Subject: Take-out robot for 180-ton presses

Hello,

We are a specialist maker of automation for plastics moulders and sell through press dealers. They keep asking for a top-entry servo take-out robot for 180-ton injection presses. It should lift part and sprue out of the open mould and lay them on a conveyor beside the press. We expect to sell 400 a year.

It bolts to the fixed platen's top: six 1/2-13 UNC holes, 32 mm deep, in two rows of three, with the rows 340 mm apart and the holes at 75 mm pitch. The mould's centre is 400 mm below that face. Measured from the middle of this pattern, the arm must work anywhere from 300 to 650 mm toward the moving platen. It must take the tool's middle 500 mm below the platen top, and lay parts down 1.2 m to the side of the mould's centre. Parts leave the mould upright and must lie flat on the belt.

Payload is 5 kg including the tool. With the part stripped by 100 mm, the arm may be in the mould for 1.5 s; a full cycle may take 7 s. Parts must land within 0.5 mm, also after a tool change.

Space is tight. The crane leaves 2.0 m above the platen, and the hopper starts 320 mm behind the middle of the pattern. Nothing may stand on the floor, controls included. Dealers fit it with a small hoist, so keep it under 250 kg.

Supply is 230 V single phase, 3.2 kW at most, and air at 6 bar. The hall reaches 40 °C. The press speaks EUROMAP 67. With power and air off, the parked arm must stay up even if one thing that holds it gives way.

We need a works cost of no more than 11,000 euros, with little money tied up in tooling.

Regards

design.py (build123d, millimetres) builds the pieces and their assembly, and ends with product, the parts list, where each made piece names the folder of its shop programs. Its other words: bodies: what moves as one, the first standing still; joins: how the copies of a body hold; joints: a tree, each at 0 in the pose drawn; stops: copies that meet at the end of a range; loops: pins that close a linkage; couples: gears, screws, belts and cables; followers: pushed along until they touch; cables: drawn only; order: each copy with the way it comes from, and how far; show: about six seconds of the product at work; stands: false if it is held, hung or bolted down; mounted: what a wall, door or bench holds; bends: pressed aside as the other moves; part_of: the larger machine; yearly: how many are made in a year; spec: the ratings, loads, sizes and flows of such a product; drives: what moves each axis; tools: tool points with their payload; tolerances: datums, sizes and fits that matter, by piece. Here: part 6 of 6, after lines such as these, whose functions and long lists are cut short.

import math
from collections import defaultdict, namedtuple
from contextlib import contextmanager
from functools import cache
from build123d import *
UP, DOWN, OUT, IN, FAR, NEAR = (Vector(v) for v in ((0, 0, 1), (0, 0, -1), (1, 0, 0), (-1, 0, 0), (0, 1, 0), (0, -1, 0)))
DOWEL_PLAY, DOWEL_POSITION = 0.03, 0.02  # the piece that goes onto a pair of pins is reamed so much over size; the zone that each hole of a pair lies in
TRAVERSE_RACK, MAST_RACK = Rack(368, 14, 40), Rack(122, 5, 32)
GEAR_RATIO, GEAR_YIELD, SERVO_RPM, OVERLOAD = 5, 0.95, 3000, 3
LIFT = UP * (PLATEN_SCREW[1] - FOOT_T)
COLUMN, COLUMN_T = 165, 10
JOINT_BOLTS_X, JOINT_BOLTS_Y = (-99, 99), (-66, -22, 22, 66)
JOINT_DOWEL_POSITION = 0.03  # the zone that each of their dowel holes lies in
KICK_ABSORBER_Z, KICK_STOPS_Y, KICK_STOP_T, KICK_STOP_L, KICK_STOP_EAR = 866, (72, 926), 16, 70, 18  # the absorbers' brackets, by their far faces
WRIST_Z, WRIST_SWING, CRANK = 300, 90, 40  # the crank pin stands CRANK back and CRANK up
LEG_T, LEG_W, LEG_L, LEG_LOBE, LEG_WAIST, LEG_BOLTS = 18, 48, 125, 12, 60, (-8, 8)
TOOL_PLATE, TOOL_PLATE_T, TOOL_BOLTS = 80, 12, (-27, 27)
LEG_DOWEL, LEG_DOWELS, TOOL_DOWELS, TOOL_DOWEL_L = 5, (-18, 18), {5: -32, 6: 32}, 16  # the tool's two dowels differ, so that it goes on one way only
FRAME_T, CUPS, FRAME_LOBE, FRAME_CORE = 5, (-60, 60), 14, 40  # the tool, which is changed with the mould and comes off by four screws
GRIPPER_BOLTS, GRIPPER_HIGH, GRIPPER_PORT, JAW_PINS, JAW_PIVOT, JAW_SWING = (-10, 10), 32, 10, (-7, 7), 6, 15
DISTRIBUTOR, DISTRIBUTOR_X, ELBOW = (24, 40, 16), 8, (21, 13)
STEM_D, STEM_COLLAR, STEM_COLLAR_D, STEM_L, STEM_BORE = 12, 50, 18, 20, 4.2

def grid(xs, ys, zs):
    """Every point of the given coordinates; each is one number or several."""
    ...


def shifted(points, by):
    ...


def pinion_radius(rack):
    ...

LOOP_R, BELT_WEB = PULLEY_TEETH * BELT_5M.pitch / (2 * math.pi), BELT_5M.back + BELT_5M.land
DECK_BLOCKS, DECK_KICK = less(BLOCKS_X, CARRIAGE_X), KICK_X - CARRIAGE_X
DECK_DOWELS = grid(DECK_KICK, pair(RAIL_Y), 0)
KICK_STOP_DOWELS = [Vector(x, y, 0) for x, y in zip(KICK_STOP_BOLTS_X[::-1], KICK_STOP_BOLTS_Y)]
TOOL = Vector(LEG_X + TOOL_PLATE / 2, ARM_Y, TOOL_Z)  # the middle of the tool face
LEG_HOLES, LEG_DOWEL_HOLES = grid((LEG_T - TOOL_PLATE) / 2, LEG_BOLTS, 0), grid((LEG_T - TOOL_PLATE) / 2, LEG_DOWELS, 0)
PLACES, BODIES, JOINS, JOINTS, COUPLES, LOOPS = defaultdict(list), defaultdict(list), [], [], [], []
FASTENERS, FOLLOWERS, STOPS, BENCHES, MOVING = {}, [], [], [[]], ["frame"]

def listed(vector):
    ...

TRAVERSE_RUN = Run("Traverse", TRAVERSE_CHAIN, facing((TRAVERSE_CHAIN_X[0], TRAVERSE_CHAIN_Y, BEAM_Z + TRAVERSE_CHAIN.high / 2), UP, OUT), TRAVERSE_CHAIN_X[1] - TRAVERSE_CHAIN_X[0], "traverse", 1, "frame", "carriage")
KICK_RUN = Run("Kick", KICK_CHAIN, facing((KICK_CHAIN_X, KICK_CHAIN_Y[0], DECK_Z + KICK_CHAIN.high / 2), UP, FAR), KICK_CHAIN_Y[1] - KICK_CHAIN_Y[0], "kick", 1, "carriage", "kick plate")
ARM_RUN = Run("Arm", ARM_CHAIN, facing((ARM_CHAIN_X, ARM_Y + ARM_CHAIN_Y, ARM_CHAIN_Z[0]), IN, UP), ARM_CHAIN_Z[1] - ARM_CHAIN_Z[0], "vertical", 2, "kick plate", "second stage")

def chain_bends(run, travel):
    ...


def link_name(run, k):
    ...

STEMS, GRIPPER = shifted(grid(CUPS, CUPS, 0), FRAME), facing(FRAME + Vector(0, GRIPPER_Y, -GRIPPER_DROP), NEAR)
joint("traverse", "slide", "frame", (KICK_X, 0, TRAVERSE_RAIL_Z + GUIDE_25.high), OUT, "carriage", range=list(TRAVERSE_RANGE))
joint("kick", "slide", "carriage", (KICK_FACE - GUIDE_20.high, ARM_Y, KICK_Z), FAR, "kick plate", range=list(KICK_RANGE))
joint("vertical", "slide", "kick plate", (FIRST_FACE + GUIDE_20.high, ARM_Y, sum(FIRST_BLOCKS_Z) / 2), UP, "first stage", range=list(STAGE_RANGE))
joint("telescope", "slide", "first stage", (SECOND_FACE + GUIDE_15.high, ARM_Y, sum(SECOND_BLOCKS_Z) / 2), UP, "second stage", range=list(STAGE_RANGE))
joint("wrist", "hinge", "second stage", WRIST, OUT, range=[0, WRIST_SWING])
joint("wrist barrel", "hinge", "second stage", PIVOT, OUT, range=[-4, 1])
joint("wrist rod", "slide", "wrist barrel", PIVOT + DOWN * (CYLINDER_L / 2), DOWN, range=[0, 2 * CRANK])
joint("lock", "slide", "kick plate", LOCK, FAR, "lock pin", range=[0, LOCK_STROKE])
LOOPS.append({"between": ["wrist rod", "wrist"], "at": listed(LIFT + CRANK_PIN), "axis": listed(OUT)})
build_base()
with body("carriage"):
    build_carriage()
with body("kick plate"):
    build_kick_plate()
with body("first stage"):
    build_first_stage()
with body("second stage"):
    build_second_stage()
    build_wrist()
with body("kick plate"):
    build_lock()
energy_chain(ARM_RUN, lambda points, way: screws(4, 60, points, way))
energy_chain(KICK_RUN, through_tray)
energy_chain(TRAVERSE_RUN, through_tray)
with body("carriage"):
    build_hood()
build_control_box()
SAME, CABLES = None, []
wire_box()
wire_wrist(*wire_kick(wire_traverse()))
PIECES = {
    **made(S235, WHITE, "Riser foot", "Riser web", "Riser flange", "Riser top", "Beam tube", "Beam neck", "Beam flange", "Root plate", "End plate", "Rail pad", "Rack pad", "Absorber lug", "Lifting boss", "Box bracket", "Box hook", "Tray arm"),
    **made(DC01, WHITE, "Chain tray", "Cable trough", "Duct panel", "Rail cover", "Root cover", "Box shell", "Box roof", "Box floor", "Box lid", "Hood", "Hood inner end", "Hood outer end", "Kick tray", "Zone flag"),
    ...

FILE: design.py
def servo_drive(axis, motor, torque, radius, **more):
    force = torque * GEAR_RATIO * GEAR_YIELD / radius * 1000
    speed = SERVO_RPM / 60 / GEAR_RATIO * 2 * math.pi * radius
    return {"joint": axis, "by": [f"{motor}-1", f"{motor} rotor-1"], "rated": int(force), "peak": int(OVERLOAD * force), "speed": round(speed), **more}


def dowelled(face, *pairs, zone=DOWEL_POSITION):
    """A piece that seats on a face and is located by pairs of dowels; its first pair is its datum."""
    return {"datums": [listed(p) for p in (face, *pairs[0])], "features": [{"at": listed(p), "size": "H7", "position": zone} for two in pairs for p in two]}


# Each pair of dowel holes is reamed or bored on the mill in one set-up. The kick beam's three pairs lie far apart, and need no close position to one another
DOWEL_GAUGED = 3  # a hole is measured so far inside its mouth
TOOL_DOWEL_HOLES = grid(0, tuple(TOOL_DOWELS.values()), DOWEL_GAUGED)

TOLERANCES = {
    **dict.fromkeys(("Riser top", "Beam flange"), dowelled(FAR * COLUMN / 4, grid(JOINT_BOLTS_X, 0, -DOWEL_GAUGED), zone=JOINT_DOWEL_POSITION)),
    "Carriage": dowelled(OUT * DECK_KICK, shifted(DECK_DOWELS, DOWN * DOWEL_GAUGED)),
    "Kick stop": dowelled(NEAR * KICK_STOP_L / 2, shifted(KICK_STOP_DOWELS, UP * DOWEL_GAUGED)),
    "Wrist leg": dowelled(Vector(LEG_T / 2, 0, -LEG_L), grid(LEG_T / 2, LEG_DOWELS, DOWEL_GAUGED - LEG_L)),
    "Tool plate": dowelled(UP * TOOL_PLATE_T, shifted(LEG_DOWEL_HOLES, UP * (TOOL_PLATE_T - DOWEL_GAUGED)), TOOL_DOWEL_HOLES),
    "Tool frame": dowelled(UP * FRAME_T, TOOL_DOWEL_HOLES),
}


def show():
    """One cycle: into the mould, grip, out over the aisle, and lay the part down."""
    pose, moves = dict.fromkeys(("traverse", "kick", "vertical", "wrist", "jaw 1", "jaw 2"), 0), []
    for seconds, goal in CYCLE:
        start, runs = dict(pose), [run for run in (TRAVERSE_RUN, KICK_RUN, ARM_RUN) if run.axis in goal]
        count = max([1] + [math.ceil(abs(goal[run.axis] - start[run.axis]) * run.gain / run.chain.pitch * 1.5) for run in runs])
        for k in range(count):
            pose.update({name: start[name] + (value - start[name]) * (k + 1) / count for name, value in goal.items()})
            move = {name: round(pose[name], 3) for name in goal}
            for run in runs:
                bends = zip(chain_bends(run, pose[run.axis]), chain_bends(run, 0))
                move.update({link_name(run, n): round(now - drawn, 3) for n, (now, drawn) in enumerate(bends) if n < run.chain.links - 1})
            moves.append({"move": move, "seconds": round(seconds / count, 3), "steady": True})
    return moves


# The show moves some axes together; on the press the controller lets only one speed up at a time, and no other while the arm rises.
CYCLE = [
    (1.1, {"traverse": -1350, "wrist": WRIST_SWING}), (0.6, {"vertical": -350}), (0.3, {"kick": 140}), (0.2, {"jaw 1": JAW_SWING, "jaw 2": JAW_SWING}),
    (0.3, {"kick": 0}), (0.6, {"vertical": 0}), (1.2, {"traverse": 0, "kick": 260, "wrist": 0}), (0.7, {"vertical": -420}),
    (0.2, {"jaw 1": 0, "jaw 2": 0}), (0.8, {"vertical": 0, "kick": 0}),
]

product = {
    "name": "Servo take-out robot for a 180-ton moulding press",
    "yearly": 400,
    "pieces": PIECES,
    "bodies": dict(BODIES),
    "tolerances": TOLERANCES,
    "joins": JOINS,
    "joints": JOINTS,
    "couples": COUPLES,
    "loops": LOOPS,
    "followers": FOLLOWERS,
    "stops": [
        *STOPS,
        {"joint": "wrist", "at": 0, "between": ["Stop stud-1", "Stop bolt-1"]},
        {"joint": "wrist", "at": WRIST_SWING, "between": ["Stop stud-1", "Stop bolt-2"]},
    ],
    "bends": [["Kick belt-1", "Belt jaw-1"], ["Doubling belt-1", "Belt jaw-2"], ["Doubling belt-1", "Belt jaw-3"]],
    "drives": [
        servo_drive("traverse", "Motor 750 W", 2.39, pinion_radius(TRAVERSE_RACK)),
        servo_drive("kick", "Motor 400 W", 1.27, LOOP_R),
        servo_drive("vertical", "Brake motor", 2.39, pinion_radius(MAST_RACK), brake=True),  # arm and payload pull 380 N; the brake holds 1,040 N
        {"joint": "wrist", "by": ["Wrist barrel-1", "Wrist rod-1"], "rated": 30, "peak": 30, "speed": 225},
        {"joint": "lock", "by": ["Lock cylinder-1", "Lock rod-1"], "rated": 125, "peak": 125, "speed": 100},  # 6 bar draw the pin back with 141 N, less the spring that shoots it when air fails
        *[{"joint": f"jaw {k}", "by": ["Gripper-1", f"Gripper jaw-{k}"], "rated": 0.4, "peak": 0.5, "speed": 300} for k in (1, 2)],
    ],
    "tools": [{"on": "Tool plate-1", "at": listed(LIFT + TOOL), "payload_kg": 5}],
    # Supply: 230 V 16 A through the first floor gland -> breaker -> mains filter -> contactor -> three amplifiers. The handle on the lid switches the breaker, and takes a padlock when it is off.
    # Earth: the mains' core to the bare mounting plate, which carries filter and amplifiers; from there a wire each to the box's floor, its lid, the beam and the hood's base, a strap on to the hood, and a core in each motor cable.
    # 24 V 5 A from the power supply, ahead of the contactor: controller 0.5 A, both safety relays and the contactor's coil 0.5 A, relay board with fan 0.5 A, brake 0.6 A, valve board 0.5 A.
    # Traverse motor: first 750 W amplifier (4.4 A, 13.4 A peak), 4 x 0.75 mm2 and encoder cable through the traverse chain. Kick motor: 400 W amplifier (2.8 A, 8.4 A peak), likewise.
    # Vertical motor: second 750 W amplifier, which also switches its brake; 4 x 0.75 + 2 x 0.34 mm2 and encoder cable through the traverse and kick chains.
    # The amplifiers share one DC bus. The first one's chopper feeds the resistor, whose thermal switch lies in series with the contactor's coil.
    # The stop button and the pendant's stop (second gland) lie in both channels of the stop relay. Two of its contacts go dry to the press, and two into the channels of the safety relay,
    # in series with the press's own two stop and two gate contacts (EUROMAP 67: signals through the third gland, stops and mould-area-free through the fourth).
    # The robot's contacts switch the press's 24 V (A9), and the press's contacts the robot's, which the relay board sends out on ZA9 and ZC9.
    # Stop category 1: the safety relay at once has all amplifiers brake at peak force (0.14 s and 130 mm on the traverse), and 0.5 s later drops their torque, the contactor and the brake's 24 V.
    # Without mains each amplifier's dynamic brake shorts its motor. The valves keep their 24 V in a stop, all but the lock's; the wrist's valve has two solenoids and stays put without it, and check valves hold its air.
    # The lock's valve takes its 24 V from the contact that feeds the brake, through the relay board and a third core of the interlock lead; the valve board passes it on at the controller's signal, which also ends when an amplifier trips.
    # So the pin shoots whenever the motors lose torque. With the arm down it then lies in the catch's way, so the arm rises again only once the lock's switch shows the pin drawn.
    # Mould-area-free is a dry pair through two force-guided relays in series, both read back. The controller drives one; the other hangs on a core of its own in the interlock lead,
    # which is live only while the arm-up switch sees the second stage's catch or the zone switch sees its flag.
    # Traverse home and limit switches, pressure switch and pendant: leads to the controller. Kick, vertical, arm-up, lock and zone switches, valves and ejector: plugs on the valve board, whose signal cable runs to the controller.
    # The wrist's two reed switches and the sprue switch plug into the sensor box, and its trunk into the valve board.
    # Air: 6 bar through the regulator and the traverse chain to the manifold and on to the ejector; two tubes to the wrist, one each to lock and gripper, and vacuum to the four cups. Unused ports are plugged.
    "cables": CABLES,
    "order": BENCHES[0],
    "show": show(),
    "stands": False,
    "mounted": ["Riser foot-1"],
    "part_of": "injection moulding machine",  # it is sold apart and screwed to the press's fixed platen
    "spec": {
        "grams": 220000,
        "volts": 230, "watts": 3200,
        "flows": [{"of": "air", "bar": 0.9, "in": listed(LIFT + STEMS[0] + DOWN * (STEM_COLLAR + 9)), "out": listed(LIFT + STEMS[0] + Vector(ELBOW[0] - 2, 0, STEM_L + ELBOW[1])), "bore": 2}],  # the passage through one cup; it holds a vacuum, not a pressure
    },
}
